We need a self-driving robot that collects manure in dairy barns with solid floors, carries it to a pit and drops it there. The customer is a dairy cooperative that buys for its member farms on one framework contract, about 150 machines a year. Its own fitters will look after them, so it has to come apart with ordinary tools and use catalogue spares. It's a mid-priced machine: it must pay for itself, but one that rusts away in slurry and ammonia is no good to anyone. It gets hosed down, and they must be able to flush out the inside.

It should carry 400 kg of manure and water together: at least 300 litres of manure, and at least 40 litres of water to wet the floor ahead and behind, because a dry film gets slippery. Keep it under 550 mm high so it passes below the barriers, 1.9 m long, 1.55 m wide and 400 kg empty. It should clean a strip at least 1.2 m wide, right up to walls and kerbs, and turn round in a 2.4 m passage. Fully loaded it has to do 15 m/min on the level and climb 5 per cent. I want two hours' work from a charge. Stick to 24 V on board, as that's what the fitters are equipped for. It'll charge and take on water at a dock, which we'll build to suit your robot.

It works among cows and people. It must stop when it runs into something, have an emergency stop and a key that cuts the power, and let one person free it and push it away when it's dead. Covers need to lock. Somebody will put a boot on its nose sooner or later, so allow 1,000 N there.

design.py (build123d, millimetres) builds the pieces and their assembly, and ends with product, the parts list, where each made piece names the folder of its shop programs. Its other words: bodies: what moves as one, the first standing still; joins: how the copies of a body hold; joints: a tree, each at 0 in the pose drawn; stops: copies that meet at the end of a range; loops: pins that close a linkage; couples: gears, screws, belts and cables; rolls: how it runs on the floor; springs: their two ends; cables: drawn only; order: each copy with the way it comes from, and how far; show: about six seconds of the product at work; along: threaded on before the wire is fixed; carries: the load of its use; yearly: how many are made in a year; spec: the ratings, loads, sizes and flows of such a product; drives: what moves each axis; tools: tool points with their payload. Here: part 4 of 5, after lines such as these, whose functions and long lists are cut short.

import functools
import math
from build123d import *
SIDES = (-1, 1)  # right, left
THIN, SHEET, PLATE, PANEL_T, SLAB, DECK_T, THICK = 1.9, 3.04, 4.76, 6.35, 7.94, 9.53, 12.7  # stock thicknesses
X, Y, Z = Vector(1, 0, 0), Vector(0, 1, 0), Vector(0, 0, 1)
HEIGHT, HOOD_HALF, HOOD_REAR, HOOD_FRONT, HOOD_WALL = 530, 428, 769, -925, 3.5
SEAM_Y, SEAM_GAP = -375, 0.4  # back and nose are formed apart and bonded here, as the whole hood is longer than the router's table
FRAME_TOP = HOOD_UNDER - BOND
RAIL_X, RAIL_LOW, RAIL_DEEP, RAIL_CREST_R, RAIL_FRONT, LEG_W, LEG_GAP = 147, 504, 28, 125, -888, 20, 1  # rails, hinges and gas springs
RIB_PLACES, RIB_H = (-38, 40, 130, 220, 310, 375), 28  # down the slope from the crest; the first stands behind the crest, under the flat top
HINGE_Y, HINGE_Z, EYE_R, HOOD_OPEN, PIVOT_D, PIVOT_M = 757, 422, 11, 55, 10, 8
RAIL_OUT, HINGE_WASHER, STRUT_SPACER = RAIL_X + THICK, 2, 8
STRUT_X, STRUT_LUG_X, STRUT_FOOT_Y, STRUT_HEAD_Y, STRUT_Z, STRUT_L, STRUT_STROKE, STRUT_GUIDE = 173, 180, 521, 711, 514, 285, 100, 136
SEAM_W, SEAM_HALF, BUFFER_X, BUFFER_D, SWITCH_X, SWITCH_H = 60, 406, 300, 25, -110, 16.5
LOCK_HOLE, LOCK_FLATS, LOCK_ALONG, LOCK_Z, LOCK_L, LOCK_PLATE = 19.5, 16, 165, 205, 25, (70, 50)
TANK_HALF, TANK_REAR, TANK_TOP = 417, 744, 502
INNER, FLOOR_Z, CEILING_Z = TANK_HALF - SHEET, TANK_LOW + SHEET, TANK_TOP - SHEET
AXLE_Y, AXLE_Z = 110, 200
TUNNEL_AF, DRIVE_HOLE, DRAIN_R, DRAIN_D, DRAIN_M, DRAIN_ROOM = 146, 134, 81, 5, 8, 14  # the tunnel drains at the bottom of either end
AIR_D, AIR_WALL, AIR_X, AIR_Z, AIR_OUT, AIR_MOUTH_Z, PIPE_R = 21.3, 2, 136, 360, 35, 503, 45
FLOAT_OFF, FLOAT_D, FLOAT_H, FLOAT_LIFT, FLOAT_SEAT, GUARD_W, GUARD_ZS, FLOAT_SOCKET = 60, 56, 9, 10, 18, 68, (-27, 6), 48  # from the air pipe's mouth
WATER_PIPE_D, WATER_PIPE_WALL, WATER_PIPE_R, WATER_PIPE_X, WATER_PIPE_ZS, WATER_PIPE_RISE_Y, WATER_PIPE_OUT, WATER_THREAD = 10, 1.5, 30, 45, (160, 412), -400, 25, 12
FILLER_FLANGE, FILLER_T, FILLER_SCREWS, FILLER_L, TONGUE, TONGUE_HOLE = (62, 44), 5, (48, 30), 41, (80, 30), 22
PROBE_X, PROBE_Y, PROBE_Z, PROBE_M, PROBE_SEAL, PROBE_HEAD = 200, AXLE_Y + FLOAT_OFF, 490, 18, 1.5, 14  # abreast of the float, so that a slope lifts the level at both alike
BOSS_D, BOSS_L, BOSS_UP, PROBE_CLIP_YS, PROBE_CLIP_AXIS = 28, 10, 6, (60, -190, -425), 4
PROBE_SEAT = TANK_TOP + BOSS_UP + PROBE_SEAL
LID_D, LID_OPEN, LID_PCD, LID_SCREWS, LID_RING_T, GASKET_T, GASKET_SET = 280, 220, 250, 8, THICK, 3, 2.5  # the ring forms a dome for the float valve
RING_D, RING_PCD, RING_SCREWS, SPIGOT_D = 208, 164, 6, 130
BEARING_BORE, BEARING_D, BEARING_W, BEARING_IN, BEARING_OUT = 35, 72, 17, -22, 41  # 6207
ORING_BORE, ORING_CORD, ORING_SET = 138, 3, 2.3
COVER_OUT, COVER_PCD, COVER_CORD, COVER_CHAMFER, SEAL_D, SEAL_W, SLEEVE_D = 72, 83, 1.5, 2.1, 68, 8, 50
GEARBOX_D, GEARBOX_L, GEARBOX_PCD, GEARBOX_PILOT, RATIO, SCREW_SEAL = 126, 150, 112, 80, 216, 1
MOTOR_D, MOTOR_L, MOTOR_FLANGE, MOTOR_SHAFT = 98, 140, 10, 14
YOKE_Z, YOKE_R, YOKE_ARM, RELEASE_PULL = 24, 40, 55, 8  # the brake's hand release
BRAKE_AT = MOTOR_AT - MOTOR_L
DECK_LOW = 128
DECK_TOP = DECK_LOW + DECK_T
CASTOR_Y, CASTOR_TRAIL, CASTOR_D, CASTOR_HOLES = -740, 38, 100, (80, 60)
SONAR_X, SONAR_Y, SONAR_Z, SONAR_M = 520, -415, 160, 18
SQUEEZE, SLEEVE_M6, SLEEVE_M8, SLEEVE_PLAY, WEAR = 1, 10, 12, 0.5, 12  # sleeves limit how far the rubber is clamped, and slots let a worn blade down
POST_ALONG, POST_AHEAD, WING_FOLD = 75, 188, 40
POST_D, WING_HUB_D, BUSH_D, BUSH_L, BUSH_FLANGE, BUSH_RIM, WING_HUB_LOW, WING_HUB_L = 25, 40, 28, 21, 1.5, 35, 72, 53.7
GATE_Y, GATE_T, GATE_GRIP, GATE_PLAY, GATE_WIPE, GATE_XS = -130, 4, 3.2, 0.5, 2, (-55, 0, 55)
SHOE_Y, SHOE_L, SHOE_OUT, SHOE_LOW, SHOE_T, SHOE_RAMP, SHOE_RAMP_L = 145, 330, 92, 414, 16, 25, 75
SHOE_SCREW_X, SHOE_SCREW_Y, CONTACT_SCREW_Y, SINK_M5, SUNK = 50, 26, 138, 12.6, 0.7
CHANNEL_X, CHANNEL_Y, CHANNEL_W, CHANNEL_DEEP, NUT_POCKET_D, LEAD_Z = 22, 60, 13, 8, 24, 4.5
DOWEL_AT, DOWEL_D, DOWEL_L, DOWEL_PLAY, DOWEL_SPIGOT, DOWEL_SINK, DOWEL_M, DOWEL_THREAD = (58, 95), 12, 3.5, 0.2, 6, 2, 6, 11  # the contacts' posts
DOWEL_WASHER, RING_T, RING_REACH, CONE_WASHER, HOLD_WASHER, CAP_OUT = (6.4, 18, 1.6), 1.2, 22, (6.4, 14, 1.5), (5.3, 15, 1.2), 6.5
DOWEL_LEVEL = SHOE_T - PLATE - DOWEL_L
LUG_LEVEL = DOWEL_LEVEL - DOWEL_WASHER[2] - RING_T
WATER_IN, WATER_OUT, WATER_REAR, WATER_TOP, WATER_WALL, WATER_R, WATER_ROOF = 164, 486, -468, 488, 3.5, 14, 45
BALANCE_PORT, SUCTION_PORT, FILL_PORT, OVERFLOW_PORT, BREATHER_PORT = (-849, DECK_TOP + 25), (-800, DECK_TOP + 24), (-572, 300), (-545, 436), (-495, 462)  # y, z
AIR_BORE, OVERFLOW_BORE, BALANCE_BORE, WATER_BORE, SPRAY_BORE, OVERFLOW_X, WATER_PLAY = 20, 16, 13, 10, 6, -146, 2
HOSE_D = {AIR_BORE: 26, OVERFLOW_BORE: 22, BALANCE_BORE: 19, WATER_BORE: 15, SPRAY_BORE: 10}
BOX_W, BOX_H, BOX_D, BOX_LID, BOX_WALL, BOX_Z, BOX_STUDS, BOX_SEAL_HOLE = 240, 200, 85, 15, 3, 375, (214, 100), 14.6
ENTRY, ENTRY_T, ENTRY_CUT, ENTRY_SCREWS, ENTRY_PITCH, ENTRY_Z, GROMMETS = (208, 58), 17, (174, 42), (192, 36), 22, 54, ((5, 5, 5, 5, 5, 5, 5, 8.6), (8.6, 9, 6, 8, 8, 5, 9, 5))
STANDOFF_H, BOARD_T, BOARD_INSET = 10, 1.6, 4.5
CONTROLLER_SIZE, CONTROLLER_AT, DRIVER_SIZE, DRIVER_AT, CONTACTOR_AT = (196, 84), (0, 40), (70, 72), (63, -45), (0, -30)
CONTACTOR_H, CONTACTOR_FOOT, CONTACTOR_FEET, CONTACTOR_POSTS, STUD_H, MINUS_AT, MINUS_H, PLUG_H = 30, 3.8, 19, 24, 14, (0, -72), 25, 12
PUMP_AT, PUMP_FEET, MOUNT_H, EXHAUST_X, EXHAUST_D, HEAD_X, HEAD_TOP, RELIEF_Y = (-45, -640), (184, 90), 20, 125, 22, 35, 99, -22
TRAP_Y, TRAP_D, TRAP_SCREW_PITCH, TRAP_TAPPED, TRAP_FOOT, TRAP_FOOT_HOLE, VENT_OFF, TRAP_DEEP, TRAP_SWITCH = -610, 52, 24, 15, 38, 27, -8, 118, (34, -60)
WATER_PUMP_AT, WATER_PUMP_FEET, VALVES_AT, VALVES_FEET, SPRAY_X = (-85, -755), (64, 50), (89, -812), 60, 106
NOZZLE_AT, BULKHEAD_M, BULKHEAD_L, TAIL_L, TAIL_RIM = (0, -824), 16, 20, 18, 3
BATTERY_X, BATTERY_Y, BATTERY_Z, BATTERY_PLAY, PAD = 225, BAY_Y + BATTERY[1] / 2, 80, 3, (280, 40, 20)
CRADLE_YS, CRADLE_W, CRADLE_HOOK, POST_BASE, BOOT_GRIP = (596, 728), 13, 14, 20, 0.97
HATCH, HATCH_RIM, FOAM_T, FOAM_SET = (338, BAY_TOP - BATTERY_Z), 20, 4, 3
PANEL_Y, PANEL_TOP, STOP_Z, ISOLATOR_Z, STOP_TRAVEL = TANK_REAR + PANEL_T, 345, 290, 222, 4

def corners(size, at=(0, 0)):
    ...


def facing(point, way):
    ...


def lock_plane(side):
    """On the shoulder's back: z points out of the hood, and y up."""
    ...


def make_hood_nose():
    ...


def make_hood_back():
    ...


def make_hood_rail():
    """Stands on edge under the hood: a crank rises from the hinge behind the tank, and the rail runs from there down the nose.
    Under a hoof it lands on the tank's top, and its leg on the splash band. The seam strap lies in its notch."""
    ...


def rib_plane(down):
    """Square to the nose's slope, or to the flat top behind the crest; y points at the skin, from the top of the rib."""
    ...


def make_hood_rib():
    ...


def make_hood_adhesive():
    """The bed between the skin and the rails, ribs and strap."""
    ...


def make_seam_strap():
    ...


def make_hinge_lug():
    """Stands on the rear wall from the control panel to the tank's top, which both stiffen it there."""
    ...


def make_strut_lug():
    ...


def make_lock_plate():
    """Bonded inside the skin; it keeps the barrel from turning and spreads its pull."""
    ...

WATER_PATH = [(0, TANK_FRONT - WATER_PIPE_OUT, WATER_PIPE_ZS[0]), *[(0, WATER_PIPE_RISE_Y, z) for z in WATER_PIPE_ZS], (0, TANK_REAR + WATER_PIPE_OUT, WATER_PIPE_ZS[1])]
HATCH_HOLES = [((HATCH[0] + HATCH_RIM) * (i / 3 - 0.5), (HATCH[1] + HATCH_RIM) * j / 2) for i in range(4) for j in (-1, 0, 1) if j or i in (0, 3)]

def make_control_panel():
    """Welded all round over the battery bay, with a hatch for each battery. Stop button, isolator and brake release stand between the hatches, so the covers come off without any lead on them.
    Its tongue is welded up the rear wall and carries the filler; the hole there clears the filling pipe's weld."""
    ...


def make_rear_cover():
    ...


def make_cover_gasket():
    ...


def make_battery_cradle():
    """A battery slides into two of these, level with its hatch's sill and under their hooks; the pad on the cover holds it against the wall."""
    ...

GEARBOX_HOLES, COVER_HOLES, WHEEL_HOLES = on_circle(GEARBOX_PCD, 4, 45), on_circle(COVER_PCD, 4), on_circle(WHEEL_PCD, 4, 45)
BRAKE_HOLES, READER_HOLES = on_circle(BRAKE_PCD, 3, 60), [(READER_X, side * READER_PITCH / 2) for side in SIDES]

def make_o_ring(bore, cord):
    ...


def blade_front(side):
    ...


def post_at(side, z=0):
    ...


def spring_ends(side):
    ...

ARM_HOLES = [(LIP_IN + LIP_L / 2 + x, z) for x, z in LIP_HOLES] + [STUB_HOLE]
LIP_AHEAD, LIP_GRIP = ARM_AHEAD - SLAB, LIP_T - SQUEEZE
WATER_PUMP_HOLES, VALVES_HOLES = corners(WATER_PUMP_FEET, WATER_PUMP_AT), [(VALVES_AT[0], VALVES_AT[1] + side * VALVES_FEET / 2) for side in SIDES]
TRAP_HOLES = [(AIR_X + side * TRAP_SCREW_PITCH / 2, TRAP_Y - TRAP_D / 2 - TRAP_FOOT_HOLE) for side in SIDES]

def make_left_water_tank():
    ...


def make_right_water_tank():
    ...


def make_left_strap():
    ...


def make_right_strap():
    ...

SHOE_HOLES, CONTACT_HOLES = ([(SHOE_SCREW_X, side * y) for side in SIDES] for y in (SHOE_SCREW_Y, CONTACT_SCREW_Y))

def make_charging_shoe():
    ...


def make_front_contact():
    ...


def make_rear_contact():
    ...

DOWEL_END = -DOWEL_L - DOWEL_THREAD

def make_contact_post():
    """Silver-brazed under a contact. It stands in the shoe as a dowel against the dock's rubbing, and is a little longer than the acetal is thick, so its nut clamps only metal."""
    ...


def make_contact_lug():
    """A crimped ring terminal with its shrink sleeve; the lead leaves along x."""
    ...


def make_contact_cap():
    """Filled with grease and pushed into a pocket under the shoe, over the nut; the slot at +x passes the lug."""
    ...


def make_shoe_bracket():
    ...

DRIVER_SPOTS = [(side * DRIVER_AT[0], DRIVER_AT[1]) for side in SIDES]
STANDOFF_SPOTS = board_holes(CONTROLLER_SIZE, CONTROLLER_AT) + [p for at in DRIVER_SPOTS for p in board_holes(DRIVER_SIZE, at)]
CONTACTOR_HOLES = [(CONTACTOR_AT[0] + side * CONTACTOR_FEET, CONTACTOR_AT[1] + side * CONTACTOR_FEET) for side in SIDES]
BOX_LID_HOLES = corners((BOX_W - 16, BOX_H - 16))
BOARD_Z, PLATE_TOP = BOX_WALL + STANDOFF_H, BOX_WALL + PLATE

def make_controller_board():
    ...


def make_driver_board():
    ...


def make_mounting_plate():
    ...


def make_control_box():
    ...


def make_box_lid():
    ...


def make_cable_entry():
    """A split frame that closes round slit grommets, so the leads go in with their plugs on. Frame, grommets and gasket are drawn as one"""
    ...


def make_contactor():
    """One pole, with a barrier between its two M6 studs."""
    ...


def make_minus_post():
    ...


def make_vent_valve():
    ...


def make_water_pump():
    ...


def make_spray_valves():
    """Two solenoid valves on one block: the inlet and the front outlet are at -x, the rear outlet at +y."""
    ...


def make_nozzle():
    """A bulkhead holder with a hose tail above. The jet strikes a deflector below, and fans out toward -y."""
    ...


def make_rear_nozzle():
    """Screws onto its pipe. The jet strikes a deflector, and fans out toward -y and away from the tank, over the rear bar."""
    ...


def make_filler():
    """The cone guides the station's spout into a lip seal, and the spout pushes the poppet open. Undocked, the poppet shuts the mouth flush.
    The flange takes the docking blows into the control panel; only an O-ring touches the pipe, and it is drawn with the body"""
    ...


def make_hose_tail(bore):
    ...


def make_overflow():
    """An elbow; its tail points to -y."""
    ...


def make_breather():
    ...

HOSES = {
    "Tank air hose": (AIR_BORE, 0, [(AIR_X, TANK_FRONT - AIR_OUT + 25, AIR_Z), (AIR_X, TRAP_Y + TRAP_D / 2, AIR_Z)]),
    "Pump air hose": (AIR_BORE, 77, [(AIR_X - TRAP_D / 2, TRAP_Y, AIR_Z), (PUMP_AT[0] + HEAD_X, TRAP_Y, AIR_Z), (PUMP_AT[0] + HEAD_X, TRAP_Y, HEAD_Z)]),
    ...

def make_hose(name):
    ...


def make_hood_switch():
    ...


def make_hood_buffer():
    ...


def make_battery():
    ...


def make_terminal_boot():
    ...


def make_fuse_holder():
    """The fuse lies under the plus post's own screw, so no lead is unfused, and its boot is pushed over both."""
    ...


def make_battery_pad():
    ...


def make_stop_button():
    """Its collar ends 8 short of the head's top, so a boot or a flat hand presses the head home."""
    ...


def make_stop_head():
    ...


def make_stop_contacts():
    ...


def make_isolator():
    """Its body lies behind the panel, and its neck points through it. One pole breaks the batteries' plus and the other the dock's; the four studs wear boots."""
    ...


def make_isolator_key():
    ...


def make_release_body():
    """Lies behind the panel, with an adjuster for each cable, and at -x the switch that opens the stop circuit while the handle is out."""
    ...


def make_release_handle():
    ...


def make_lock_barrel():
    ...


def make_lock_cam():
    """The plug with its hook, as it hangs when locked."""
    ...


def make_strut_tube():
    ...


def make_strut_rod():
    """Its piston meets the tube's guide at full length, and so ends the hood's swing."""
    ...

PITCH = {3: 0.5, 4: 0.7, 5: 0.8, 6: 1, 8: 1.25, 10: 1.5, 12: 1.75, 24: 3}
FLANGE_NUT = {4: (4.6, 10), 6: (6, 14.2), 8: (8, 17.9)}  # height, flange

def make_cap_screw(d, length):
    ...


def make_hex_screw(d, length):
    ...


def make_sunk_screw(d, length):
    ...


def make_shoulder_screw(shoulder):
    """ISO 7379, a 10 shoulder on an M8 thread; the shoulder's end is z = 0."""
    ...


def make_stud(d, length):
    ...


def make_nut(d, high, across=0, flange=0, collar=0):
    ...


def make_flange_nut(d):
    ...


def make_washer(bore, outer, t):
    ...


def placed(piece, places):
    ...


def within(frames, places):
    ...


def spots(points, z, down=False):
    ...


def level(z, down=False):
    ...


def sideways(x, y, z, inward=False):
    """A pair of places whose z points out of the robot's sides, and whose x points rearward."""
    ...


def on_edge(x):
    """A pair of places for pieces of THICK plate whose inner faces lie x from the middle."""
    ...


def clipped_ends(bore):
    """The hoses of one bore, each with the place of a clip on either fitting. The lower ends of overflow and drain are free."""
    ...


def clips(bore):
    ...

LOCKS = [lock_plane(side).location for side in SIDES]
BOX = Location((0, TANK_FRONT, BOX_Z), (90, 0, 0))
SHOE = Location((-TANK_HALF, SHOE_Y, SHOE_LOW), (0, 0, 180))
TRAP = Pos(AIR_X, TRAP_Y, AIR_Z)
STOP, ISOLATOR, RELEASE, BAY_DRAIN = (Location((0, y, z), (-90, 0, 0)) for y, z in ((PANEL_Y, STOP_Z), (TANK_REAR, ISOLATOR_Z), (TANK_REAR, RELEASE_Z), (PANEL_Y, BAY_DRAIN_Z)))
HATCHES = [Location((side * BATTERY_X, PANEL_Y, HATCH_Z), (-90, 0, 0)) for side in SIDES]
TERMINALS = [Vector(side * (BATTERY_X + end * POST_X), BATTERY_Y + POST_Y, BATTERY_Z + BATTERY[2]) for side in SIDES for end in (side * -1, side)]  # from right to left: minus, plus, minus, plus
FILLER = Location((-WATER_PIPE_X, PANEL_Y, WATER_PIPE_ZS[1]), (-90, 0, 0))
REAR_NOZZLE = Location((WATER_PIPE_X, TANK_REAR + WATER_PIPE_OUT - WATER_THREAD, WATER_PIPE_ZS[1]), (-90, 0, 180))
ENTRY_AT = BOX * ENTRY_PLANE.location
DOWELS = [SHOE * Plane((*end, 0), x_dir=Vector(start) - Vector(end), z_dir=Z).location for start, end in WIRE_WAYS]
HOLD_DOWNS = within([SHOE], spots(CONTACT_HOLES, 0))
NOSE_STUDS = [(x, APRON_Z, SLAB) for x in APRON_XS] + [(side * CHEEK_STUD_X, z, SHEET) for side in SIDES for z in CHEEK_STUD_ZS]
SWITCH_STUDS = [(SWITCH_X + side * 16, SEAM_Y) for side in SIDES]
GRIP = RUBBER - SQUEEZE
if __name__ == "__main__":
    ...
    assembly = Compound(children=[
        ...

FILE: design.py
        *placed(make_cap_screw(6, 12), spots(TRAP_HOLES, DECK_TOP + PLATE)),  # Trap foot screw
        TRAP * Pos(VENT_OFF, 0, 20) * make_vent_valve(),  # Vent valve-1
        Pos(*WATER_PUMP_AT, DECK_TOP) * make_water_pump(),  # Water pump-1
        Pos(*VALVES_AT, DECK_TOP) * make_spray_valves(),  # Spray valves-1
        *placed(make_cap_screw(5, 12), spots(WATER_PUMP_HOLES + VALVES_HOLES, DECK_TOP + 4)),  # Deck screw
        FILLER * make_filler(),  # Filler-1
        *placed(make_cap_screw(6, 10), within([FILLER], spots(corners(FILLER_SCREWS), FILLER_T))),  # Filler screw
        REAR_NOZZLE * make_rear_nozzle(),  # Rear nozzle-1
        Pos(*NOZZLE_AT, DECK_LOW) * make_nozzle(),  # Nozzle-1
        Pos(*NOZZLE_AT, DECK_TOP) * make_nut(BULKHEAD_M, 8, 24),  # Bulkhead nut-1
        Pos() * make_right_water_tank(),  # Right water tank-1
        Pos() * make_left_water_tank(),  # Left water tank-1
        *placed(make_hose_tail(WATER_BORE), [facing((-WATER_IN, *port), X) for port in (SUCTION_PORT, FILL_PORT)]),  # Hose tail
        *placed(make_hose_tail(BALANCE_BORE), sideways(WATER_IN, *BALANCE_PORT, True)),  # Balance tail
        sideways(WATER_IN, *OVERFLOW_PORT, True)[0] * make_overflow(),  # Overflow-1
        *placed(make_breather(), sideways(WATER_IN, *BREATHER_PORT, True)),  # Tank breather
        Pos() * make_right_strap(),  # Right strap-1
        Pos() * make_left_strap(),  # Left strap-1
        Pos() * make_hose("Tank air hose"),  # Tank air hose-1
        Pos() * make_hose("Pump air hose"),  # Pump air hose-1
        Pos() * make_hose("Filling hose"),  # Filling hose-1
        Pos() * make_hose("Suction hose"),  # Suction hose-1
        Pos() * make_hose("Pressure hose"),  # Pressure hose-1
        Pos() * make_hose("Balance hose"),  # Balance hose-1
        Pos() * make_hose("Front spray hose"),  # Front spray hose-1
        Pos() * make_hose("Rear spray hose"),  # Rear spray hose-1
        Pos() * make_hose("Overflow hose"),  # Overflow hose-1
        Pos() * make_hose("Drain hose"),  # Drain hose-1
        *clips(AIR_BORE),  # Air hose clip
        *clips(WATER_BORE),  # Water hose clip
        *clips(BALANCE_BORE),  # Balance hose clip
        *clips(SPRAY_BORE),  # Spray hose clip
        *clips(OVERFLOW_BORE),  # Overflow hose clip

        *placed(make_stud(6, 16), within([BOX], spots(corners(BOX_STUDS), 0))),  # Box stud
        BOX * make_control_box(),  # Control box-1
        ENTRY_AT * make_cable_entry(),  # Cable entry-1
        *placed(make_cap_screw(4, 25), within([ENTRY_AT], spots(corners(ENTRY_SCREWS), ENTRY_T))),  # Entry screw
        *placed(make_flange_nut(4), within([ENTRY_AT], spots(corners(ENTRY_SCREWS), -BOX_WALL, True))),  # Entry nut
        *placed(make_o_ring(8, 3.5), within([BOX], spots(corners(BOX_STUDS), BOX_WALL / 2))),  # Box O-ring
        BOX * Pos(0, 0, BOX_WALL) * make_mounting_plate(),  # Mounting plate-1
        *placed(make_flange_nut(6), within([BOX], spots(corners(BOX_STUDS), PLATE_TOP))),  # Box nut
        *placed(make_washer(3, 4.2, STANDOFF_H), within([BOX], spots(STANDOFF_SPOTS, BOX_WALL))),  # Standoff
        BOX * Pos(*CONTROLLER_AT, BOARD_Z) * make_controller_board(),  # Controller board-1
        *placed(make_driver_board(), within([BOX], spots(DRIVER_SPOTS, BOARD_Z))),  # Driver board
        *placed(make_cap_screw(3, 6), within([BOX], spots(STANDOFF_SPOTS, BOARD_Z + BOARD_T))),  # Board screw
        BOX * Pos(*CONTACTOR_AT, PLATE_TOP) * make_contactor(),  # Contactor-1
        *placed(make_cap_screw(4, 8), within([BOX], spots(CONTACTOR_HOLES, PLATE_TOP + CONTACTOR_FOOT))),  # Contactor screw
        BOX * Pos(*MINUS_AT, PLATE_TOP) * make_minus_post(),  # Minus post-1
        BOX * Pos(0, 0, BOX_D) * make_box_lid(),  # Box lid-1
        *placed(make_cap_screw(4, 25), within([BOX], spots(BOX_LID_HOLES, BOX_D + BOX_LID))),  # Box lid screw

        *placed(make_battery(), [Pos(side * BATTERY_X, BATTERY_Y, BATTERY_Z) for side in SIDES]),  # Battery
        *placed(make_battery_cradle(), [Pos(side * BATTERY_X, y, FLOOR_Z) for side in SIDES for y in CRADLE_YS]),  # Battery cradle
        *placed(make_terminal_boot(), [Pos(at) for at in TERMINALS[:3]]),  # Terminal boot
        Pos(TERMINALS[3]) * make_fuse_holder(),  # Fuse holder-1
        Pos(0, PANEL_Y, 0) * make_control_panel(),  # Control panel-1
        *placed(make_cover_gasket(), HATCHES),  # Cover gasket
        *placed(make_washer(6.2, SLEEVE_M6, FOAM_SET), within(HATCHES, spots(HATCH_HOLES, 0))),  # Cover sleeve
        *placed(make_rear_cover(), within(HATCHES, level(FOAM_SET))),  # Rear cover
        *placed(make_battery_pad(), within(HATCHES, level(FOAM_SET))),  # Battery pad
        *placed(make_hex_screw(6, 10), within(HATCHES, spots(HATCH_HOLES, FOAM_SET + THIN))),  # Cover screw
        STOP * make_stop_button(),  # Stop button body-1
        STOP * make_stop_head(),  # Stop button head-1
        STOP * make_stop_contacts(),  # Stop button contacts-1
        ISOLATOR * make_isolator(),  # Isolator-1
        ISOLATOR * make_isolator_key(),  # Isolator key-1
        RELEASE * make_release_body(),  # Release body-1
        RELEASE * make_release_handle(),  # Release handle-1
        *placed(make_nut(22, 3, 27), within([STOP], level(-PANEL_T, True)) + within([ISOLATOR, RELEASE], level(PANEL_T))),  # Panel nut

        SHOE * make_shoe_bracket(),  # Shoe bracket-1
        SHOE * make_charging_shoe(),  # Charging shoe-1
        SHOE * Pos(0, 0, SHOE_T - PLATE) * make_front_contact(),  # Front contact-1
        SHOE * Pos(0, 0, SHOE_T - PLATE) * make_rear_contact(),  # Rear contact-1
        *placed(make_sunk_screw(5, 20), within([SHOE], spots(SHOE_HOLES, SHOE_T - SUNK))),  # Shoe screw
        *placed(make_sunk_screw(5, 16), within(HOLD_DOWNS, level(SHOE_T - SUNK))),  # Contact screw
        *placed(make_washer(*HOLD_WASHER), within(HOLD_DOWNS, level(CHANNEL_DEEP, True))),  # Contact washer
        *placed(make_nut(5, 4.7, collar=1.5), within(HOLD_DOWNS, level(CHANNEL_DEEP - HOLD_WASHER[2], True))),  # Contact nut
        *placed(make_contact_post(), within(DOWELS, level(SHOE_T - PLATE))),  # Contact post
        *placed(make_washer(*DOWEL_WASHER), within(DOWELS, level(DOWEL_LEVEL, True))),  # Post washer
        *placed(make_contact_lug(), within(DOWELS, level(LUG_LEVEL))),  # Contact lug
        *placed(make_washer(*CONE_WASHER), within(DOWELS, level(LUG_LEVEL, True))),  # Conical washer
        *placed(make_nut(DOWEL_M, 5.2), within(DOWELS, level(LUG_LEVEL - CONE_WASHER[2], True))),  # Post nut
        *placed(make_contact_cap(), DOWELS + HOLD_DOWNS),  # Contact cap

        Pos() * make_hood_nose(),  # Hood nose-1
        Pos() * make_hood_back(),  # Hood back-1
        *placed(make_hood_rail(), on_edge(RAIL_X)),  # Hood rail
        Pos(0, SEAM_Y, FRAME_TOP) * make_seam_strap(),  # Seam strap-1
        *placed(make_hood_rib(), [rib_plane(down).location for down in RIB_PLACES]),  # Hood rib
        Pos() * make_hood_adhesive(),  # Hood adhesive-1
        *placed(make_hinge_lug(), on_edge(RAIL_X - HINGE_WASHER - THICK)),  # Hinge lug
        *placed(make_strut_lug(), on_edge(STRUT_LUG_X)),  # Strut lug
        *placed(make_shoulder_screw(16), sideways(RAIL_X - HINGE_WASHER, HINGE_Y, HINGE_Z)),  # Hinge screw
        *placed(make_washer(PIVOT_D + 0.2, 16, HINGE_WASHER), sideways(RAIL_X - HINGE_WASHER, HINGE_Y, HINGE_Z)),  # Hinge washer
        *placed(make_shoulder_screw(12), sideways(STRUT_LUG_X, STRUT_FOOT_Y, STRUT_Z, True)),  # Strut foot screw
        *placed(make_shoulder_screw(20), sideways(RAIL_OUT, STRUT_HEAD_Y, STRUT_Z)),  # Strut head screw
        *placed(make_washer(PIVOT_D + 0.2, 16, STRUT_SPACER), sideways(RAIL_OUT, STRUT_HEAD_Y, STRUT_Z)),  # Strut spacer
        *placed(make_strut_tube(), sideways(STRUT_X, STRUT_FOOT_Y, STRUT_Z)),  # Gas spring tube
        *placed(make_strut_rod(), sideways(STRUT_X, STRUT_HEAD_Y - STRUT_L, STRUT_Z)),  # Gas spring rod
        *placed(make_lock_barrel(), LOCKS),  # Lock barrel
        *placed(make_lock_plate(), within(LOCKS, level(-HOOD_WALL, True))),  # Lock plate
        *placed(make_nut(19, 3, 22), within(LOCKS, level(-HOOD_WALL - THIN, True))),  # Lock nut
        *placed(make_lock_cam(), LOCKS),  # Lock cam
        *placed(make_hood_buffer(), [Pos(side * BUFFER_X, SEAM_Y, TANK_TOP) for side in SIDES]),  # Hood buffer
        *placed(make_stud(4, 16), spots(SWITCH_STUDS, TANK_TOP)),  # Switch stud
        Pos(SWITCH_X, SEAM_Y, TANK_TOP) * make_hood_switch(),  # Hood switch-1
        *placed(make_flange_nut(4), spots(SWITCH_STUDS, TANK_TOP + 8)),  # Switch nut
    ])


# ---------------------------------------------------------------- the product
NAMES = dict(zip(SIDES, ("right", "left")))
ABOVE, BELOW, AHEAD, BEHIND = (0, 0, 1), (0, 0, -1), (0, -1, 0), (0, 1, 0)


def xyz(v):
    return [round(c, 4) for c in v]


def copies(name, count, first=1):
    return [f"{name}-{k}" for k in range(first, first + count)]


def of(side, name, count=1):
    """One side's copies of a piece."""
    return copies(name, count, 1 + count * (side > 0))


def one(side, name):
    return of(side, name)[0]


def put(names, way=None, travel=30, **words):
    step = {"put": [names] if isinstance(names, str) else names, **words}
    return {**step, "from": xyz(way), "travel": travel} if way else step


def group(name, steps, way=None, travel=30, **words):
    return [{"group": name, "steps": steps}, put("@" + name, way, travel, **words)]


def made(name, material="stainless steel 304", finish="stainless steel"):
    return {name: {"folder": name.lower().replace(" ", "_"), "material": material, "finish": finish}}


def bought(what, grams, material="stainless steel 304", finish="stainless steel", threads=(), **words):
    return {"bought": what, "material": material, "finish": finish, "grams": grams, **({"threads": list(threads)} if threads else {}), **words}


def standard(what):
    return {"bought": what, "material": "stainless steel 304", "finish": "stainless steel"}


def thread(male, d, start, way, length, pitch=None):
    return {"male": male, "d": d, "pitch": pitch or PITCH[d], "from": xyz(start), "to": xyz(Vector(start) + Vector(way) * length)}


def stud(d, length):
    return bought(f"weld stud M{d} x {length}, ISO 13918 PT, stainless A2", round(0.0052 * d * d * length, 1), threads=[thread(True, d, (0, 0, 2), Z, length - 2)])


def flange_nut(d):
    return bought(f"serrated flange nut M{d}, stainless A2, DIN 6923", {4: 1.2, 6: 3.6, 8: 7.9}[d], threads=[thread(False, d, (0, 0, 0), Z, FLANGE_NUT[d][0])])


def panel_nut(d, pitch, across, high, grams):
    return bought(f"thin panel nut M{d}x{pitch}, hexagon {across}, {high} thick, brass", grams, "brass", "nickel", [thread(False, d, (0, 0, 0), Z, high, pitch)])


def shoulder_screw(length):
    return bought(f"shoulder screw {PIVOT_D} x {length}, M{PIVOT_M} with locking patch, ISO 7379, stainless A2", 14 + 0.6 * length, threads=[thread(True, PIVOT_M, (0, 0, -3.1), -Z, 9.9)])


def sleeve(bore, outer, length, material="stainless steel 304", finish="stainless steel"):
    nylon = material == "PA6"
    return bought(f"spacer sleeve {bore} x {outer} x {length}, {'nylon' if nylon else 'stainless A2'}", round((outer ** 2 - bore ** 2) * length * (0.0009 if nylon else 0.0062), 1), material, finish)


def o_ring(bore, cord):
    return {"bought": f"ORING {bore}x{cord}", "material": "rubber NBR", "finish": "black rubber"}


def hose(bore, points):
    length = sum((Vector(b) - Vector(a)).length for a, b in zip(points, points[1:]))
    kind = "wire-reinforced suction" if bore == AIR_BORE else "braided water"
    return bought(f"{kind} hose {bore} x {HOSE_D[bore]}, cut to length", round(0.001 * (HOSE_D[bore] ** 2 - bore ** 2) * length), "rubber NBR" if bore == AIR_BORE else "rubber EPDM", "black rubber")


RED, GREY, LIGHT = "#a51410 plastic", "#55565a paint", "#8f9296 plastic"
BEARING, WHEEL = "deep groove ball bearing 6207-2RS, 35 x 72 x 17", "wheel 400 x 125 with foam-filled tyre, 450 kg, 4 holes on 100"
GEARBOX = f"planetary gearbox {RATIO}:1, three stages, 130 N m rated, 260 N m peak, hollow output 30"
MOTOR = "permanent-magnet DC motor 24 V 250 W, 3000 rpm, 0.8 N m, 13 A, second shaft end"
BRAKE, ENCODER = "spring-applied brake 2 N m, 24 V, bore 10, 76 x 37, flange, with hand release", "magnetic encoder ring and reader 20, bore 8, 8192 steps"
CASTOR_UNIT, STRUT = "swivel castor, top plate 100 x 85, 100 x 32 polyurethane, 150 kg", "gas spring 700 N with damped end stop, rod 8, tube 18, eyes 10, stroke 100, length 285"
LOCK, STOP_UNIT = "cam lock 19 x 25, flats 16, with hook cam, 2 keys, keyed alike", "emergency stop button with guard collar, 22 mm hole, 40 mm head, 2 NC 24 V 3 A, IP67"
ISOLATOR_UNIT, ENCLOSURE = "two-pole battery isolator switch 24 V 100 A with removable key and terminal boots, IP67", "enclosure 240 x 200 x 100, IP66, polycarbonate, with lid and seal"
RELEASE_UNIT = "twist-lock pull handle for two Bowden cables, stroke 8, 22 mm hole, with switch 1 NC 24 V 3 A, IP67"
FLOAT_UNIT = "float shut-off valve with splash guard, seat 18, clamp collar with O-ring for pipe 21.3"

CLIPS = {AIR_BORE: "Air hose clip", WATER_BORE: "Water hose clip", BALANCE_BORE: "Balance hose clip", SPRAY_BORE: "Spray hose clip", OVERFLOW_BORE: "Overflow hose clip"}

# Tank and rear covers are bead-blasted before they are passivated, which their steps leave out
# Posts and spring pins stay bare: those in the deck are masked while it is powder coated, and those in the wings are passivated with them
pieces = {}
for material, finish, names in (
        ("stainless steel 304", "bead-blasted stainless steel", ("Tank tub", "Front wall", "Rear wall", "Tank top", "Drive ring", "Control panel", "Rear cover", "Rear bar", "Rear lug", "Shoe bracket")),
        ("stainless steel 304", GREY, ("Deck", "Apron", "Right cheek", "Left cheek", "Splash band", "Lock keeper", "Sonar bracket", "Trap bracket", "Tank stop", "Bumper half", "Bumper lug")),
        ("stainless steel 304", "stainless steel", ("Baffle", "Tunnel half", "Front conduit", "Rear conduit", "Air pipe", "Charge conduit", "Water pipe", "Filling pipe", "Probe boss", "Lid ring", "Flushing lid", "Axle", "Wheel hub", "Seal cover",
                                                    "Encoder plate", "Funnel arm", "Lip clamp", "Pocket wall", "Pocket clamp", "Gate bar", "Gate clamp", "Wing post", "Wing hub", "Wing lever", "Stop pin", "Spring pin", "Wing spring",
                                                    "Wing leaf", "Wing clamp", "Mounting plate", "Battery cradle", "Hood rail", "Hood rib", "Seam strap", "Lock plate", "Hinge lug", "Strut lug")),
        ("ductile iron", GREY, ("Bearing housing",)),
        ("rubber NBR", "black rubber", ("Lid gasket", "Funnel lip", "Pocket lip", "Sealing plate", "Wing blade")),
        ("foam", "black rubber", ("Cover gasket",)),  # closed-cell EPDM
        ("acetal (POM)", LIGHT, ("Corner block", "Charging shoe")),
        ("copper", "tin", ("Front contact", "Rear contact")),
        ("brass CW617N", "tin", ("Contact post",)),
        ("HDPE", "white plastic", ("Right water tank", "Left water tank")),
        ("ASA", RED, ("Hood nose", "Hood back")),
        ("FR4", "green plastic", ("Controller board", "Driver board"))):
    for name in names:
        pieces.update(made(name, material, finish))

pieces["Water pipe"]["threads"] = [thread(True, WATER_PIPE_D, WATER_PATH[-1], -Y, WATER_THREAD + 2, 1)]
pieces["Contact post"]["threads"] = [thread(True, DOWEL_M, (0, 0, DOWEL_END), Z, DOWEL_THREAD - 2)]
# Screws in tapped steel are set with thread-locker, which is not listed among the joins
pieces.update({name: standard(what) for name, what in {
    "Lid screw": "ISO4017 M6x12", "Housing screw": "ISO4762 M10x25", "Seal cover screw": "ISO4762 M5x20", "Axle washer": "ISO7089 M24", "Axle nut": "ISO7040 M24", "Wheel screw": "ISO4017 M12x20",
    "Gearbox screw": "ISO4762 M8x70", "Motor screw": "ISO4762 M6x20", "Brake screw": "ISO4762 M4x50", "Reader screw": "ISO4762 M3x10", "Encoder set screw": "ISO4026 M3x4", "Lip screw": "ISO4017 M8x16",
    "Pocket screw": "ISO4017 M8x16", "Gate screw": "ISO4017 M6x16", "Wing screw": "ISO4017 M8x20", "Castor screw": "ISO4017 M8x12", "Pump screw": "ISO4762 M6x10", "Trap screw": "ISO4762 M5x16",
    "Deck screw": "ISO4762 M5x12", "Bulkhead nut": "ISO4035 M16x1.5", "Standoff": "STANDOFF M3x10", "Board screw": "ISO4762 M3x6", "Contactor screw": "ISO4762 M4x8", "Box lid screw": "ISO4762 M4x25",
    "Cable clip screw": "ISO4762 M5x10", "Cover screw": "ISO4017 M6x10", "Shoe screw": "ISO10642 M5x20", "Contact screw": "ISO10642 M5x16", "Contact nut": "ISO7040 M5",
    "Post nut": "ISO4032 M6", "Filler screw": "ISO4762 M6x10", "Collar screw": "ISO4762 M4x20", "Trap foot screw": "ISO4762 M6x12", "Entry screw": "ISO4762 M4x25"}.items()})
pieces.update({name: hose(bore, points) for name, (bore, _, points) in HOSES.items()})
pieces.update({name: bought(f"worm-drive hose clip for {HOSE_D[bore]} across, band 9, stainless A2", 12) for bore, name in CLIPS.items()})
pieces.update({
    "Nose stud": stud(8, 20), "Bumper stud": stud(8, 20), "Block stud": stud(8, 20), "Box stud": stud(6, 16), "Switch stud": stud(4, 16),
    "Nose nut": flange_nut(8), "Bumper nut": flange_nut(8), "Block nut": flange_nut(8), "Box nut": flange_nut(6), "Entry nut": flange_nut(4), "Switch nut": flange_nut(4), "Collar nut": flange_nut(4),
    **{f"{name} washer": bought("large washer M8, 8.4 x 24 x 2, ISO 7093, stainless A2", 6.2) for name in ("Nose", "Bumper")},
    "Sonar nut": panel_nut(SONAR_M, 1, 24, 4, 8.5), "Panel nut": panel_nut(22, 1.5, 27, 3, 6.3), "Lock nut": panel_nut(19, 1, 22, 3, 3.4),
    "Hinge screw": shoulder_screw(16), "Strut foot screw": shoulder_screw(12), "Strut head screw": shoulder_screw(20),
    "Hinge washer": sleeve(PIVOT_D + 0.2, 16, HINGE_WASHER, "PA6", "black plastic"), "Strut spacer": sleeve(PIVOT_D + 0.2, 16, STRUT_SPACER, "PA6", "black plastic"),
    "Lid sleeve": sleeve(6.2, SLEEVE_M6, GASKET_SET), "Cover sleeve": sleeve(6.2, SLEEVE_M6, FOAM_SET), "Gate sleeve": sleeve(6.2, SLEEVE_M6, GATE_GRIP),
    "Lip sleeve": sleeve(8.2, SLEEVE_M8, LIP_GRIP), "Pocket sleeve": sleeve(8.2, SLEEVE_M8, LIP_GRIP), "Wing sleeve": sleeve(8.2, SLEEVE_M8, GRIP),
    "Gearbox screw seal": bought("bonded seal M8, 8.7 x 14 x 1, nitrile, 400 bar", 0.55), "Probe seal": bought("bonded seal M18, 18.7 x 26 x 1.5, nitrile, 400 bar", 2.2),  # ring and lip drawn as one
    "Conduit bush": bought("push-in end bush for conduit 48.3 x 2", 2, "rubber EPDM", "black rubber"), "Charge bush": bought("push-in end bush for conduit 17.2 x 1.6", 0.6, "rubber EPDM", "black rubber"),
    **{f"{end} plug": bought(f"split ribbed duct sealing plug for bore 44.3, {count} cables, IP67", 42, "rubber EPDM", "black rubber") for end, count in (("Front", 9), ("Rear", 7))},
    "Probe clip": bought("self-adhesive cable clip 20 x 20 for 4 across", 1, "PA6", "black plastic"),
    "Cable clip": bought("rubber-lined cable clamp for 5 across, band 12, hole 5.3, stainless A2", 4.8),
    "Cable entry": bought("split cable entry frame 208 x 58 with 16 slit grommets and strain relief, IP66", 190, "PA6-GF30", "black plastic"),  # the two charging leads share a two-hole grommet, and so do the two level switches
    "Drain plug": bought("one-way drain and breather plug M8, IP66, stainless A2", 9, threads=[thread(True, DRAIN_M, (0, 0, 0), -Z, 10)]),
    "Hood adhesive": bought("elastic MS polymer adhesive, bed 3 thick", 480, "rubber", "black rubber"),
    "Contact washer": bought("large washer M5, 5.3 x 15 x 1.2, ISO 7093, stainless A2", 1.5), "Post washer": bought("large washer M6, 6.4 x 18 x 1.6, ISO 7093, tinned brass", 3, "brass", "tin"),
    "Conical washer": bought("conical spring washer M6, 6.4 x 14 x 1.5, DIN 6796, stainless", 1.4, "stainless spring steel 301"),  # drawn pressed flat
    "Contact lug": bought("crimp ring terminal M6 for 4 mm2, tinned copper, with adhesive shrink sleeve", 2.4, "copper", "tin"),
    "Contact cap": bought("push-in nut cap for a 24 hole, with cable slot, filled with contact grease", 3.5, "rubber EPDM", "black rubber"),
    "Housing O-ring": o_ring(ORING_BORE, ORING_CORD), "Cover O-ring": o_ring(BEARING_D, COVER_CORD), "Box O-ring": o_ring(8, 3.5),
    "Shaft seal": bought("rotary shaft seal 50 x 68 x 8, type AS, nbr", 30, "rubber NBR", "black rubber"),
    "Bearing inner ring": bought(BEARING, 120, "bearing steel 100Cr6", "bright steel"), "Bearing outer ring": bought(BEARING, 170, "bearing steel 100Cr6", "bright steel"),
    "Gearbox key": bought("parallel key DIN6885 A 8 x 7 x 40, steel C45", 17, "steel C45", "bright steel"), "Hub key": bought("parallel key DIN6885 A 10 x 8 x 45, steel C45", 27, "steel C45", "bright steel"),
    "Rim": bought(WHEEL, 2300, "mild steel S235", GREY), "Tyre": bought(WHEEL, 6500, "rubber", "#1d1a1a rubber"),
    "Gearbox case": bought(GEARBOX, 6200, "alloy steel 42CrMo4", "black paint", [thread(False, d, (x, y, z), way, deep) for d, z, way, deep in ((8, 0, -Z, 16), (6, -GEARBOX_L, Z, 12)) for x, y in GEARBOX_HOLES]),
    "Gearbox output": bought(GEARBOX, 2200, "alloy steel 42CrMo4", "bright steel"), "Gearbox input": bought(GEARBOX, 230, "alloy steel 42CrMo4", "bright steel"),
    "Motor stator": bought(MOTOR, 2700, "mild steel S235", "black paint", [thread(False, 4, (x, y, -MOTOR_L), Z, 12) for x, y in BRAKE_HOLES]), "Motor rotor": bought(MOTOR, 1500, "mild steel S235", "bright steel"),
    "Brake body": bought(BRAKE, 764, "mild steel S235", "zinc steel"), "Brake disc": bought(BRAKE, 53, "mild steel S235", "blackened steel"), "Brake lever": bought(BRAKE, 35, "mild steel S235", "zinc steel"),
    "Release body": bought(RELEASE_UNIT, 60, "PA6-GF30", "black plastic", [thread(True, 22, (0, 0, 0), Z, 14, 1.5)]), "Release handle": bought(RELEASE_UNIT, 25, "PA6-GF30", "yellow plastic"),
    "Encoder reader": bought(ENCODER, 32, "zinc", "zinc"), "Encoder ring": bought(ENCODER, 29, "mild steel S235", "blackened steel", [thread(False, 3, (-7.5, 0, 14), X, 3.5)]),
    "Wing bush": bought("flanged plain bush 25 x 28 x 21, flange 35, acetal", 4.5, "acetal (POM)", "dark grey plastic"), "Wing washer": bought("shim ring 25 x 35 x 2, stainless, DIN 988", 7.4),
    "Wing circlip": bought("shaft circlip DIN 471 25 x 1.2, groove 23.9 x 1.3", 1.9, "stainless spring steel 301"),
    "Tube cap": bought("domed and ribbed tube end plug for tube dia. 33.7 x 2.6", 20, "rubber EPDM", "#55565a rubber"),
    "Castor plate": bought(CASTOR_UNIT, 295), "Castor fork": bought(CASTOR_UNIT, 304), "Castor wheel": bought(CASTOR_UNIT, 198, "TPU", "grey plastic"),
    "Level probe": bought("capacitive level switch M18x1, 24 V, PNP, IP68, side lead", 70, threads=[thread(True, PROBE_M, (0, 0, 0), Z, PROBE_SEAT - PROBE_Z - 10, 1)]),
    "Float valve": bought(FLOAT_UNIT, 62, "PP", "black plastic"), "Float": bought(FLOAT_UNIT, 9, "PP", "white plastic"),
    "Sonar": bought("ultrasonic distance sensor M18x1, 24 V, 0 to 10 V out, 1 m, IP67", 55, threads=[thread(True, SONAR_M, (0, 0, 0), Z, 17, 1)]),
    "Pump mount": bought("rubber buffer mount 25 x 20 M6, stud 10 mm and tapped hole", 27, "rubber", "black rubber", [thread(True, 6, (0, 0, 0), -Z, 10), thread(False, 6, (0, 0, MOUNT_H), -Z, 8)]),
    "Vacuum pump": bought("diaphragm vacuum pump 24 V 120 W, 100 l/min, with exhaust silencer", 4200, "aluminium A380", "aluminium",
                          [thread(False, BULKHEAD_M, (HEAD_X, RELIEF_Y, HEAD_TOP), -Z, 14, 1.5)]),
    "Relief valve": bought("vacuum relief valve, set to 0.08 bar, 120 l/min, M16x1.5", 95, threads=[thread(True, BULKHEAD_M, (0, 0, 0), -Z, 12, 1.5)]),
    "Liquid trap": bought("liquid trap with float valve, level switch 24 V and duckbill drain, hose tails 20 and 16", 360, "PA6-GF30", "black plastic",
                          [thread(False, 20, (VENT_OFF, 0, 20), -Z, 13, 1.5), *[thread(False, 5, (side * TRAP_SCREW_PITCH / 2, -TRAP_D / 2, 0), Y, TRAP_TAPPED) for side in SIDES]]),
    "Vent valve": bought("direct-acting solenoid valve 24 V 10 W, normally closed, bore 14, M20x1.5", 330, threads=[thread(True, 20, (0, 0, 0), -Z, 11, 1.5)]),
    "Water pump": bought("diaphragm water pump 24 V 40 W, 4 l/min, 3 bar, with pressure switch", 650, "PP", "black plastic"),
    "Spray valves": bought("block of two solenoid valves 24 V 5 W, normally closed, hose tails 10 and 6", 380, "PA6-GF30", "black plastic"),
    "Filler": bought("self-closing water dock coupling with guide cone, lip seal, strainer and 6 l/min limiter, 6 bar, four-hole flange, O-ring socket for pipe 10", 235),
    "Rear nozzle": bought("deflector fan nozzle 120 deg, 2 l/min, M10x1", 38, threads=[thread(False, WATER_PIPE_D, (0, 0, 0), Z, WATER_THREAD, 1)]),
    "Nozzle": bought("deflector fan nozzle 145 deg, 2 l/min, bulkhead M16x1.5", 60, threads=[thread(True, BULKHEAD_M, (0, 0, 0), Z, BULKHEAD_L, 1.5)]),
    "Hose tail": bought("spin-weld hose tail 10, HDPE", 3, "HDPE", "white plastic"), "Balance tail": bought("spin-weld hose tail 13, HDPE", 4, "HDPE", "white plastic"),
    "Overflow": bought("spin-weld elbow with hose tail 16, HDPE", 6, "HDPE", "white plastic"), "Tank breather": bought("spin-weld breather, HDPE", 3, "HDPE", "white plastic"),
    "Right strap": bought("lashing strap 25 with cam buckle", 70, "fabric", "black fabric"), "Left strap": bought("lashing strap 25 with cam buckle", 70, "fabric", "black fabric"),
    "Control box": bought(ENCLOSURE, 450, "PC", "light grey plastic", [thread(False, 4, (x, y, BOX_D), -Z, 14) for x, y in BOX_LID_HOLES]),
    "Box lid": bought(ENCLOSURE, 215, "PC", "light grey plastic"),
    "Contactor": bought("single-pole DC contactor 100 A, studs M6, coil 24 V 4 W", 190, "PA6-GF30", "black plastic"),
    "Minus post": bought("insulated terminal post 100 A, stud M6, 25 high", 22, "PA6-GF30", "black plastic", [thread(True, 6, (0, 0, 0), -Z, 4.5)]),
    "Battery": bought("sealed LiFePO4 battery 12 V 100 Ah with protection board and thermistor, 330 x 172 x 220", 14000, "ABS", "dark grey plastic"),
    "Fuse holder": bought("battery terminal fuse 60 A 32 V with its push-on insulating boot", 70, "rubber EPDM", "black rubber"), "Terminal boot": bought("insulating boot for a battery post and a 16 mm2 lug", 7, "rubber EPDM", "black rubber"),
    "Battery pad": bought("self-adhesive closed-cell foam pad 280 x 40 x 20", 25, "foam", "black rubber"),
    "Stop button body": bought(STOP_UNIT, 14, "PA6", "yellow plastic", [thread(True, 22, (0, 0, -0.5), -Z, 12.5, 1.5)]),
    "Stop button head": bought(STOP_UNIT, 14, "PA6", "red plastic"), "Stop button contacts": bought(STOP_UNIT, 28, "PA6", "grey plastic"),
    "Isolator": bought(ISOLATOR_UNIT, 130, "PA6-GF30", "black plastic", [thread(True, 22, (0, 0, 0), Z, 14, 1.5)]), "Isolator key": bought(ISOLATOR_UNIT, 10, "PA6", "red plastic"),
    "Gas spring tube": bought(STRUT, 108, "mild steel S235", "black paint"), "Gas spring rod": bought(STRUT, 76, "steel C45", "chrome"),
    "Lock barrel": bought(LOCK, 25, "zinc", "chrome", [thread(True, 19, (0, 0, 0), -Z, LOCK_L, 1)]), "Lock cam": bought(LOCK, 30, "zinc", "zinc steel"),
    "Hood buffer": bought("self-adhesive rubber buffer 25 x 20", 10, "rubber EPDM", "black rubber"),
    "Hood switch": bought("non-contact safety switch 24 V, 1 A, IP67, factor 1, senses stainless steel at 15", 35, "PBT-GF30", "yellow plastic"),
})

bodies, joints, stops, loops, couples, springs, drives = {"frame": ["Tank tub-1"]}, [], [], [], [], [], []
HOOD_AT, STRUT_OUT, RIBS = [0, HINGE_Y, HINGE_Z], STRUT_L - STRUT_HEAD_Y + STRUT_FOOT_Y, copies("Hood rib", len(RIB_PLACES))
bodies.update({"castor fork": ["Castor fork-1"], "castor wheel": ["Castor wheel-1"], "stop button": ["Stop button head-1"], "isolator": ["Isolator key-1"], "brake release": ["Release handle-1"], "float": ["Float-1"],
               "hood": ["Hood nose-1", "Hood back-1", "Hood adhesive-1", "Seam strap-1", *RIBS,
                        *[copy for name in ("Hood rail", "Strut head screw", "Strut spacer", "Lock barrel", "Lock plate", "Lock nut") for copy in copies(name, 2)]]})
joints += [{"name": "castor swivel", "type": "hinge", "on": "frame", "moves": "castor fork", "at": [0, CASTOR_Y, DECK_LOW], "axis": [0, 0, 1]},
           {"name": "castor wheel", "type": "hinge", "on": "castor fork", "moves": "castor wheel", "at": [0, CASTOR_Y + CASTOR_TRAIL, CASTOR_D / 2], "axis": [1, 0, 0]},
           {"name": "hood", "type": "hinge", "on": "frame", "moves": "hood", "at": HOOD_AT, "axis": [-1, 0, 0], "range": [0, HOOD_OPEN], "after": {"right lock": 90, "left lock": 90},
            "holds_by": ["Gas spring rod-1", "Gas spring tube-1"]},  # the gas pressure and the seals' friction hold it, and no catch
           {"name": "stop button", "type": "slide", "on": "frame", "moves": "stop button", "at": xyz(STOP.position), "axis": [0, -1, 0], "range": [0, STOP_TRAVEL],
            "holds_by": ["Stop button head-1", "Stop button body-1"]},
           {"name": "isolator", "type": "hinge", "on": "frame", "moves": "isolator", "at": xyz(ISOLATOR.position), "axis": [0, 1, 0], "range": [0, 90], "holds_by": ["Isolator key-1", "Isolator-1"]},
           {"name": "brake release", "type": "slide", "on": "frame", "moves": "brake release", "at": xyz(RELEASE.position), "axis": [0, 1, 0], "range": [0, RELEASE_PULL],
            "holds_by": ["Release handle-1", "Release body-1"]},  # about 100 N frees both wheels; the twist that locks it is left out
           {"name": "float", "type": "slide", "on": "frame", "moves": "float", "at": [0, AXLE_Y + FLOAT_OFF, AIR_MOUTH_Z], "axis": [0, 0, 1], "range": [0, FLOAT_LIFT], "holds_by": "load"}]
stops += [{"joint": "float", "at": at, "between": ["Float-1", "Float valve-1"]} for at in (0, FLOAT_LIFT)]
stops += [{"joint": "hood", "at": 0, "between": ["Seam strap-1", "Hood buffer-1"]}, {"joint": "hood", "at": HOOD_OPEN, "between": ["Gas spring rod-1", "Gas spring tube-1"]}]
for side, name in NAMES.items():
    wheel, rotor, yoke, wing, tube_body, rod_body, lock = (f"{name} {part}" for part in ("wheel", "rotor", "brake lever", "wing", "gas spring", "gas spring rod", "lock"))
    bodies[wheel] = [*[one(side, piece) for piece in ("Axle", "Gearbox key", "Hub key", "Wheel hub", "Axle washer", "Axle nut", "Rim", "Tyre", "Gearbox output")], *of(side, "Bearing inner ring", 2), *of(side, "Wheel screw", 4)]
    bodies[rotor] = [one(side, piece) for piece in ("Motor rotor", "Gearbox input", "Brake disc", "Encoder ring", "Encoder set screw")]
    bodies[wing] = [*[one(side, f"Wing {piece}") for piece in ("hub", "lever", "leaf", "blade", "clamp")], one(side, "Stop pin"), of(side, "Spring pin", 2)[0], *of(side, "Wing bush", 2), *of(side, "Wing sleeve", 3), *of(side, "Wing screw", 3)]
    bodies.update({tube_body: of(side, "Gas spring tube"), rod_body: of(side, "Gas spring rod"), lock: of(side, "Lock cam"), yoke: of(side, "Brake lever")})
    axle, head = {"type": "hinge", "on": "frame", "at": [side * TANK_HALF, AXLE_Y, AXLE_Z], "axis": [1, 0, 0]}, [side * STRUT_X, STRUT_HEAD_Y, STRUT_Z]
    joints += [{"name": wheel, "moves": wheel, **axle}, {"name": rotor, "moves": rotor, **axle},
               {"name": yoke, "type": "hinge", "on": "frame", "moves": yoke, "at": [side * (TANK_HALF + BRAKE_AT - YOKE_Z), AXLE_Y, AXLE_Z], "axis": [0, side, 0], "range": [0, math.degrees(RELEASE_PULL / YOKE_ARM)]},
               {"name": wing, "type": "hinge", "on": "frame", "moves": wing, "at": xyz(post_at(side, WING_HUB_LOW)), "axis": [0, 0, side], "range": [0, WING_FOLD]},
               {"name": rod_body, "type": "hinge", "on": "hood", "moves": rod_body, "at": head, "axis": [1, 0, 0]},
               {"name": tube_body, "type": "slide", "on": rod_body, "moves": tube_body, "at": head, "axis": [0, -1, 0], "range": [STRUT_OUT - STRUT_STROKE, STRUT_OUT]},
               {"name": lock, "type": "hinge", "on": "hood", "moves": lock, "at": xyz(lock_plane(side).origin), "axis": xyz(lock_plane(side).z_dir), "range": [0, 90],
                "holds_by": [one(side, "Lock cam"), one(side, "Lock barrel")]}]
    stops += [{"joint": wing, "at": at, "between": [one(side, "Stop pin"), "Deck-1"]} for at in (0, WING_FOLD)]
    loops.append({"between": [tube_body, "frame"], "at": [side * STRUT_X, STRUT_FOOT_Y, STRUT_Z], "axis": [1, 0, 0]})
    couples.append({"follows": rotor, "drive": wheel, "ratio": RATIO, "between": [one(side, "Gearbox input"), one(side, "Gearbox output")], "unit": True})
    couples.append({"follows": yoke, "drive": "brake release", "ratio": math.degrees(1 / YOKE_ARM), "cable": True})
    springs.append({"copy": one(side, "Wing spring"), "from": ["frame", xyz(spring_ends(side)[0])], "to": [wing, xyz(spring_ends(side)[1])]})
    drives.append({"joint": wheel, "by": [one(side, "Motor stator"), one(side, "Motor rotor")], "rated": 120, "peak": 240, "speed": 83, "brake": True})

joins, TANK_FITTINGS = [], {-1: [*copies("Hose tail", 2), "Balance tail-1", "Overflow-1", "Tank breather-1"], 1: ["Balance tail-2", "Tank breather-2"]}
HOSE_ENDS = {"Tank air hose": ("Air pipe-1", "Liquid trap-1"), "Pump air hose": ("Liquid trap-1", "Vacuum pump-1"), "Filling hose": ("Filling pipe-1", "Hose tail-2"), "Suction hose": ("Hose tail-1", "Water pump-1"),
             "Pressure hose": ("Water pump-1", "Spray valves-1"), "Balance hose": ("Balance tail-1", "Balance tail-2"), "Front spray hose": ("Spray valves-1", "Nozzle-1"),
             "Rear spray hose": ("Spray valves-1", "Water pipe-1"), "Overflow hose": ("Overflow-1",), "Drain hose": ("Liquid trap-1",)}
HOSE_CLIPS = [(f"{clip}-{k}", name, Plane(place).z_dir) for bore, clip in CLIPS.items() for k, (name, place) in enumerate(clipped_ends(bore), 1)]
PIPE_CLIPS = [clip for clip, name, way in HOSE_CLIPS if name in ("Filling hose", "Rear spray hose") and way.dot(-Y) > 0.9]  # on the water pipes, under the control box
joins += [[f"{name}-1", fitting, "press"] for name, fittings in HOSE_ENDS.items() for fitting in fittings] + [[clip, f"{name}-1", "clamp"] for clip, name, _ in HOSE_CLIPS]
# Steel is arc welded and its studs are set with a stud gun; the water tanks' fittings are spin welded
for kind, onto, names in (
        ("weld", "Tank tub-1", ["Front wall-1", "Rear wall-1", "Tank top-1", "Charge conduit-1", "Pocket wall-1", "Gate bar-1", "Shoe bracket-1", "Control panel-1", *copies("Battery cradle", 4),
                                *[copy for name in ("Baffle", "Tunnel half", "Drive ring", "Funnel arm") for copy in copies(name, 2)]]),
        ("weld", "Front wall-1", ["Tank top-1", "Front conduit-1", "Air pipe-1", "Charge conduit-1", "Filling pipe-1", "Water pipe-1", *copies("Nose stud", len(NOSE_STUDS)), *copies("Box stud", 4)]),
        ("weld", "Rear wall-1", ["Tank top-1", "Rear conduit-1", "Control panel-1", "Filling pipe-1", "Water pipe-1", *copies("Rear lug", 2), *copies("Hinge lug", 2)]), ("weld", "Rear bar-1", copies("Rear lug", 2)),
        ("weld", "Tank top-1", ["Lid ring-1", "Probe boss-1", *copies("Strut lug", 2), *copies("Switch stud", 2)]),
        ("weld", "Tunnel half-1", ["Tunnel half-2", "Front conduit-1"]), ("weld", "Tunnel half-2", ["Rear conduit-1"]), ("weld", "Gate bar-1", ["Pocket wall-1"]), ("weld", "Baffle-1", ["Air pipe-1"]),
        ("weld", "Deck-1", ["Apron-1", "Right cheek-1", "Left cheek-1", "Splash band-1", "Spring pin-2", "Spring pin-4", *copies("Bumper stud", 8),
                            *[copy for name in ("Lock keeper", "Sonar bracket", "Tank stop", "Wing post") for copy in copies(name, 2)]]),
        ("press", "Mounting plate-1", copies("Standoff", len(STANDOFF_SPOTS))),
        ("press", "Front conduit-1", ["Front plug-1", "Conduit bush-1"]), ("press", "Rear conduit-1", ["Rear plug-1", "Conduit bush-2"]), ("press", "Charge conduit-1", ["Charge bush-1"]),
        ("clamp", "Float valve-1", ["Air pipe-1"]),
        ("solder", "Rear contact-1", ["Contact post-1"]), ("solder", "Front contact-1", ["Contact post-2"]), ("press", "Charging shoe-1", copies("Contact cap", 4)),
        ("press", "Battery-1", copies("Terminal boot", 2)), ("press", "Battery-2", ["Terminal boot-3", "Fuse holder-1"]),
        *[("weld", rail, ["Seam strap-1", *RIBS]) for rail in copies("Hood rail", 2)],
        ("glue", "Tank top-1", [*copies("Hood buffer", 2), *copies("Probe clip", len(PROBE_CLIP_YS))]), ("glue", "Hood nose-1", copies("Lock plate", 2)),
        *[("rests", one(side, "Battery"), of(side, "Battery cradle", 2)) for side in SIDES],
        ("glue", "Hood adhesive-1", ["Hood back-1", "Hood nose-1", "Seam strap-1", *copies("Hood rail", 2), *RIBS])):
    joins += [[onto, name, kind] for name in names]
for side, name in NAMES.items():
    bottle, strap = f"{name.title()} water tank-1", f"{name.title()} strap-1"
    joins += [[copy, one(side, "Bumper half"), "weld"] for copy in (*of(side, "Bumper lug", 2), one(side, "Block stud"))]
    joins += [[copy, one(side, "Wing lever"), "weld"] for copy in (one(side, "Wing hub"), one(side, "Wing leaf"), one(side, "Stop pin"), of(side, "Spring pin", 2)[0])]
    joins += [[copy, bottle, "weld"] for copy in TANK_FITTINGS[side]]
    joins += [[copy, one(side, "Axle"), "press"] for copy in of(side, "Bearing inner ring", 2)] + [[copy, one(side, "Wing hub"), "press"] for copy in of(side, "Wing bush", 2)]
    joins += [[one(side, "Battery pad"), one(side, "Rear cover"), "glue"], [one(side, "Shaft seal"), one(side, "Seal cover"), "press"], [one(side, "Tube cap"), one(side, "Bumper half"), "press"],
              [one(side, "Wing circlip"), one(side, "Wing post"), "snap"], [strap, bottle, "tie"]]


def drive_steps(side):
    out, inward = X * side, X * -side
    (inner_in, inner_out), (outer_in, outer_out) = of(side, "Bearing inner ring", 2), of(side, "Bearing outer ring", 2)

    def fit(names, way, travel, count=1):
        return put([copy for name in names.split(", ") for copy in of(side, name, count)], way, travel)

    return [fit("Housing O-ring", out, 20), *group(f"{NAMES[side]} drive", [
        put(of(side, "Axle")), put([inner_in, outer_in], inward, 80), put([inner_out, outer_out], out, 110), fit("Gearbox key", ABOVE, 20), fit("Hub key", ABOVE, 20), fit("Bearing housing", inward, 150),
        fit("Gearbox case, Gearbox output, Gearbox input", inward, 60), fit("Gearbox screw seal", out, 40, 4), fit("Gearbox screw", out, 80, 4),
        fit("Cover O-ring", out, 100), fit("Seal cover", out, 100), fit("Shaft seal", out, 100), fit("Seal cover screw", out, 30, 4),
        fit("Wheel hub", out, 100), fit("Axle washer", out, 45), fit("Axle nut", out, 40), fit("Motor stator, Motor rotor", inward, 40), fit("Motor screw", inward, 30, 4),
        fit("Brake body, Brake disc, Brake lever", inward, 70), fit("Encoder plate", inward, 30), fit("Brake screw", inward, 60, 3), fit("Encoder reader, Encoder ring", inward, 30), fit("Reader screw", inward, 20, 2),
        fit("Encoder set screw", BELOW, 40)], out, 410),
        fit("Housing screw", out, 35, RING_SCREWS), fit("Drain plug", out, 35), fit("Rim, Tyre", out, 140), fit("Wheel screw", out, 70, 4)]


def lip_steps(side):
    back = -blade_front(side)
    return [put(of(side, "Funnel lip"), BELOW, 70), put(of(side, "Lip sleeve", len(ARM_HOLES)), back, 20), put(of(side, "Lip clamp"), back, 20), put(of(side, "Lip screw", len(ARM_HOLES)), back, 25)]


def contact_steps(side):
    name = "Front contact" if side > 0 else "Rear contact"
    return group(name.lower(), [put(f"{name}-1"), put(of(side, "Contact post"), BELOW)], ABOVE)


def nose_steps(side):
    name, front = NAMES[side], blade_front(side)
    return [*group(f"{name} bumper", [put(of(side, "Bumper half")), put(of(side, "Bumper lug", 2), ABOVE), put(of(side, "Block stud"), BELOW), put(of(side, "Tube cap"), BEHIND)], BELOW, 60),
            put(of(side, "Bumper washer", 4), BELOW), put(of(side, "Bumper nut", 4), BELOW), put(of(side, "Corner block"), BELOW, 60), put(of(side, "Block nut"), BELOW),
            *group(f"{name} wing", [put(of(side, "Wing hub")), put(of(side, "Wing lever"), ABOVE), put([of(side, "Spring pin", 2)[0], one(side, "Stop pin")], ABOVE, 40), put(of(side, "Wing leaf"), BELOW),
                                    put(of(side, "Wing bush", 2)[0], BELOW), put(of(side, "Wing bush", 2)[1], ABOVE), put(of(side, "Wing blade"), front),
                                    put(of(side, "Wing sleeve", 3), front), put(of(side, "Wing clamp"), front), put(of(side, "Wing screw", 3), front)], BELOW, 110),
            put(of(side, "Wing washer"), BELOW), put(of(side, "Wing circlip"), BELOW), put(of(side, "Wing spring"), BELOW, 40),
            put(of(side, "Sonar"), X * -side, 60), put(of(side, "Sonar nut"), X * side), put(of(side, "Cable clip"), ABOVE), put(of(side, "Cable clip screw"), ABOVE)]


def water_steps(side):
    name = NAMES[side]
    return [*group(f"{name} water tank", [put(f"{name.title()} water tank-1"), put(TANK_FITTINGS[side], X * -side)], ABOVE, 400), put(f"{name.title()} strap-1", in_place="tied")]


def short_hose_steps(name, way=X):
    """It is pushed onto one fitting with both clips on it, and the next unit is pushed into it."""
    return group(name.lower(), [put(f"{name}-1"), *[put(clip, -inward, 20) for clip, on, inward in HOSE_CLIPS if on == name]], way, 28)


def long_hose_steps(name):
    """The clips hang loose on the fittings until the hose is on."""
    return [*[put(clip, way, 45) for clip, on, way in HOSE_CLIPS if on == name and clip not in PIPE_CLIPS], put(f"{name}-1", in_place="threaded")]


def strut_steps(side):
    return [put([one(side, "Gas spring tube"), one(side, "Gas spring rod")], ABOVE, 40), put(of(side, "Strut foot screw"), X * -side, 40)]


def hinge_steps(side):
    # the rails stand open while they are pinned, so that the gas springs go on at full length
    return [put([one(side, "Hinge washer"), one(side, "Strut spacer")], ABOVE, 40), put(of(side, "Hinge screw"), X * side, 40), put(of(side, "Strut head screw"), X * side, 50)]


def lock_steps(side):
    out = lock_plane(side).z_dir  # the lock's plug comes in its barrel, and only the cam is screwed on from inside
    return [put(of(side, "Lock plate"), -out, 40), put(of(side, "Lock barrel"), out, 40), put(of(side, "Lock nut"), -out, 40), put(of(side, "Lock cam"), -out, 40)]


def cover_steps(side):
    return [put(of(side, "Cover gasket"), BEHIND), put(of(side, "Cover sleeve", len(HATCH_HOLES)), BEHIND),
            *group(f"{NAMES[side]} cover", [put(of(side, "Rear cover")), put(of(side, "Battery pad"), AHEAD)], BEHIND, 60), put(of(side, "Cover screw", len(HATCH_HOLES)), BEHIND)]


def battery_steps(side, covers):
    # the leads are bolted on while the battery's posts still stand outside its hatch
    return group(f"{NAMES[side]} battery", [put(of(side, "Battery")), put(covers, ABOVE)], BEHIND, 200)


def each_side(steps):
    return [step for side in SIDES for step in steps(side)]


THROUGH_HATCH, ONTO_HOSE, PUSHED_ON = [[0, -45, 0], [200, 0, 0], [0, 200, 0]], [[19, 0, 0], [0, 0, 400]], ("Tank air hose", "Suction hose", "Pressure hose", "Drain hose")
order = [
    put("Tank tub-1"), *group("tunnel", [put("Tunnel half-1"), put("Tunnel half-2", BEHIND)], ABOVE, 410), put("Baffle-1", ABOVE, 460),
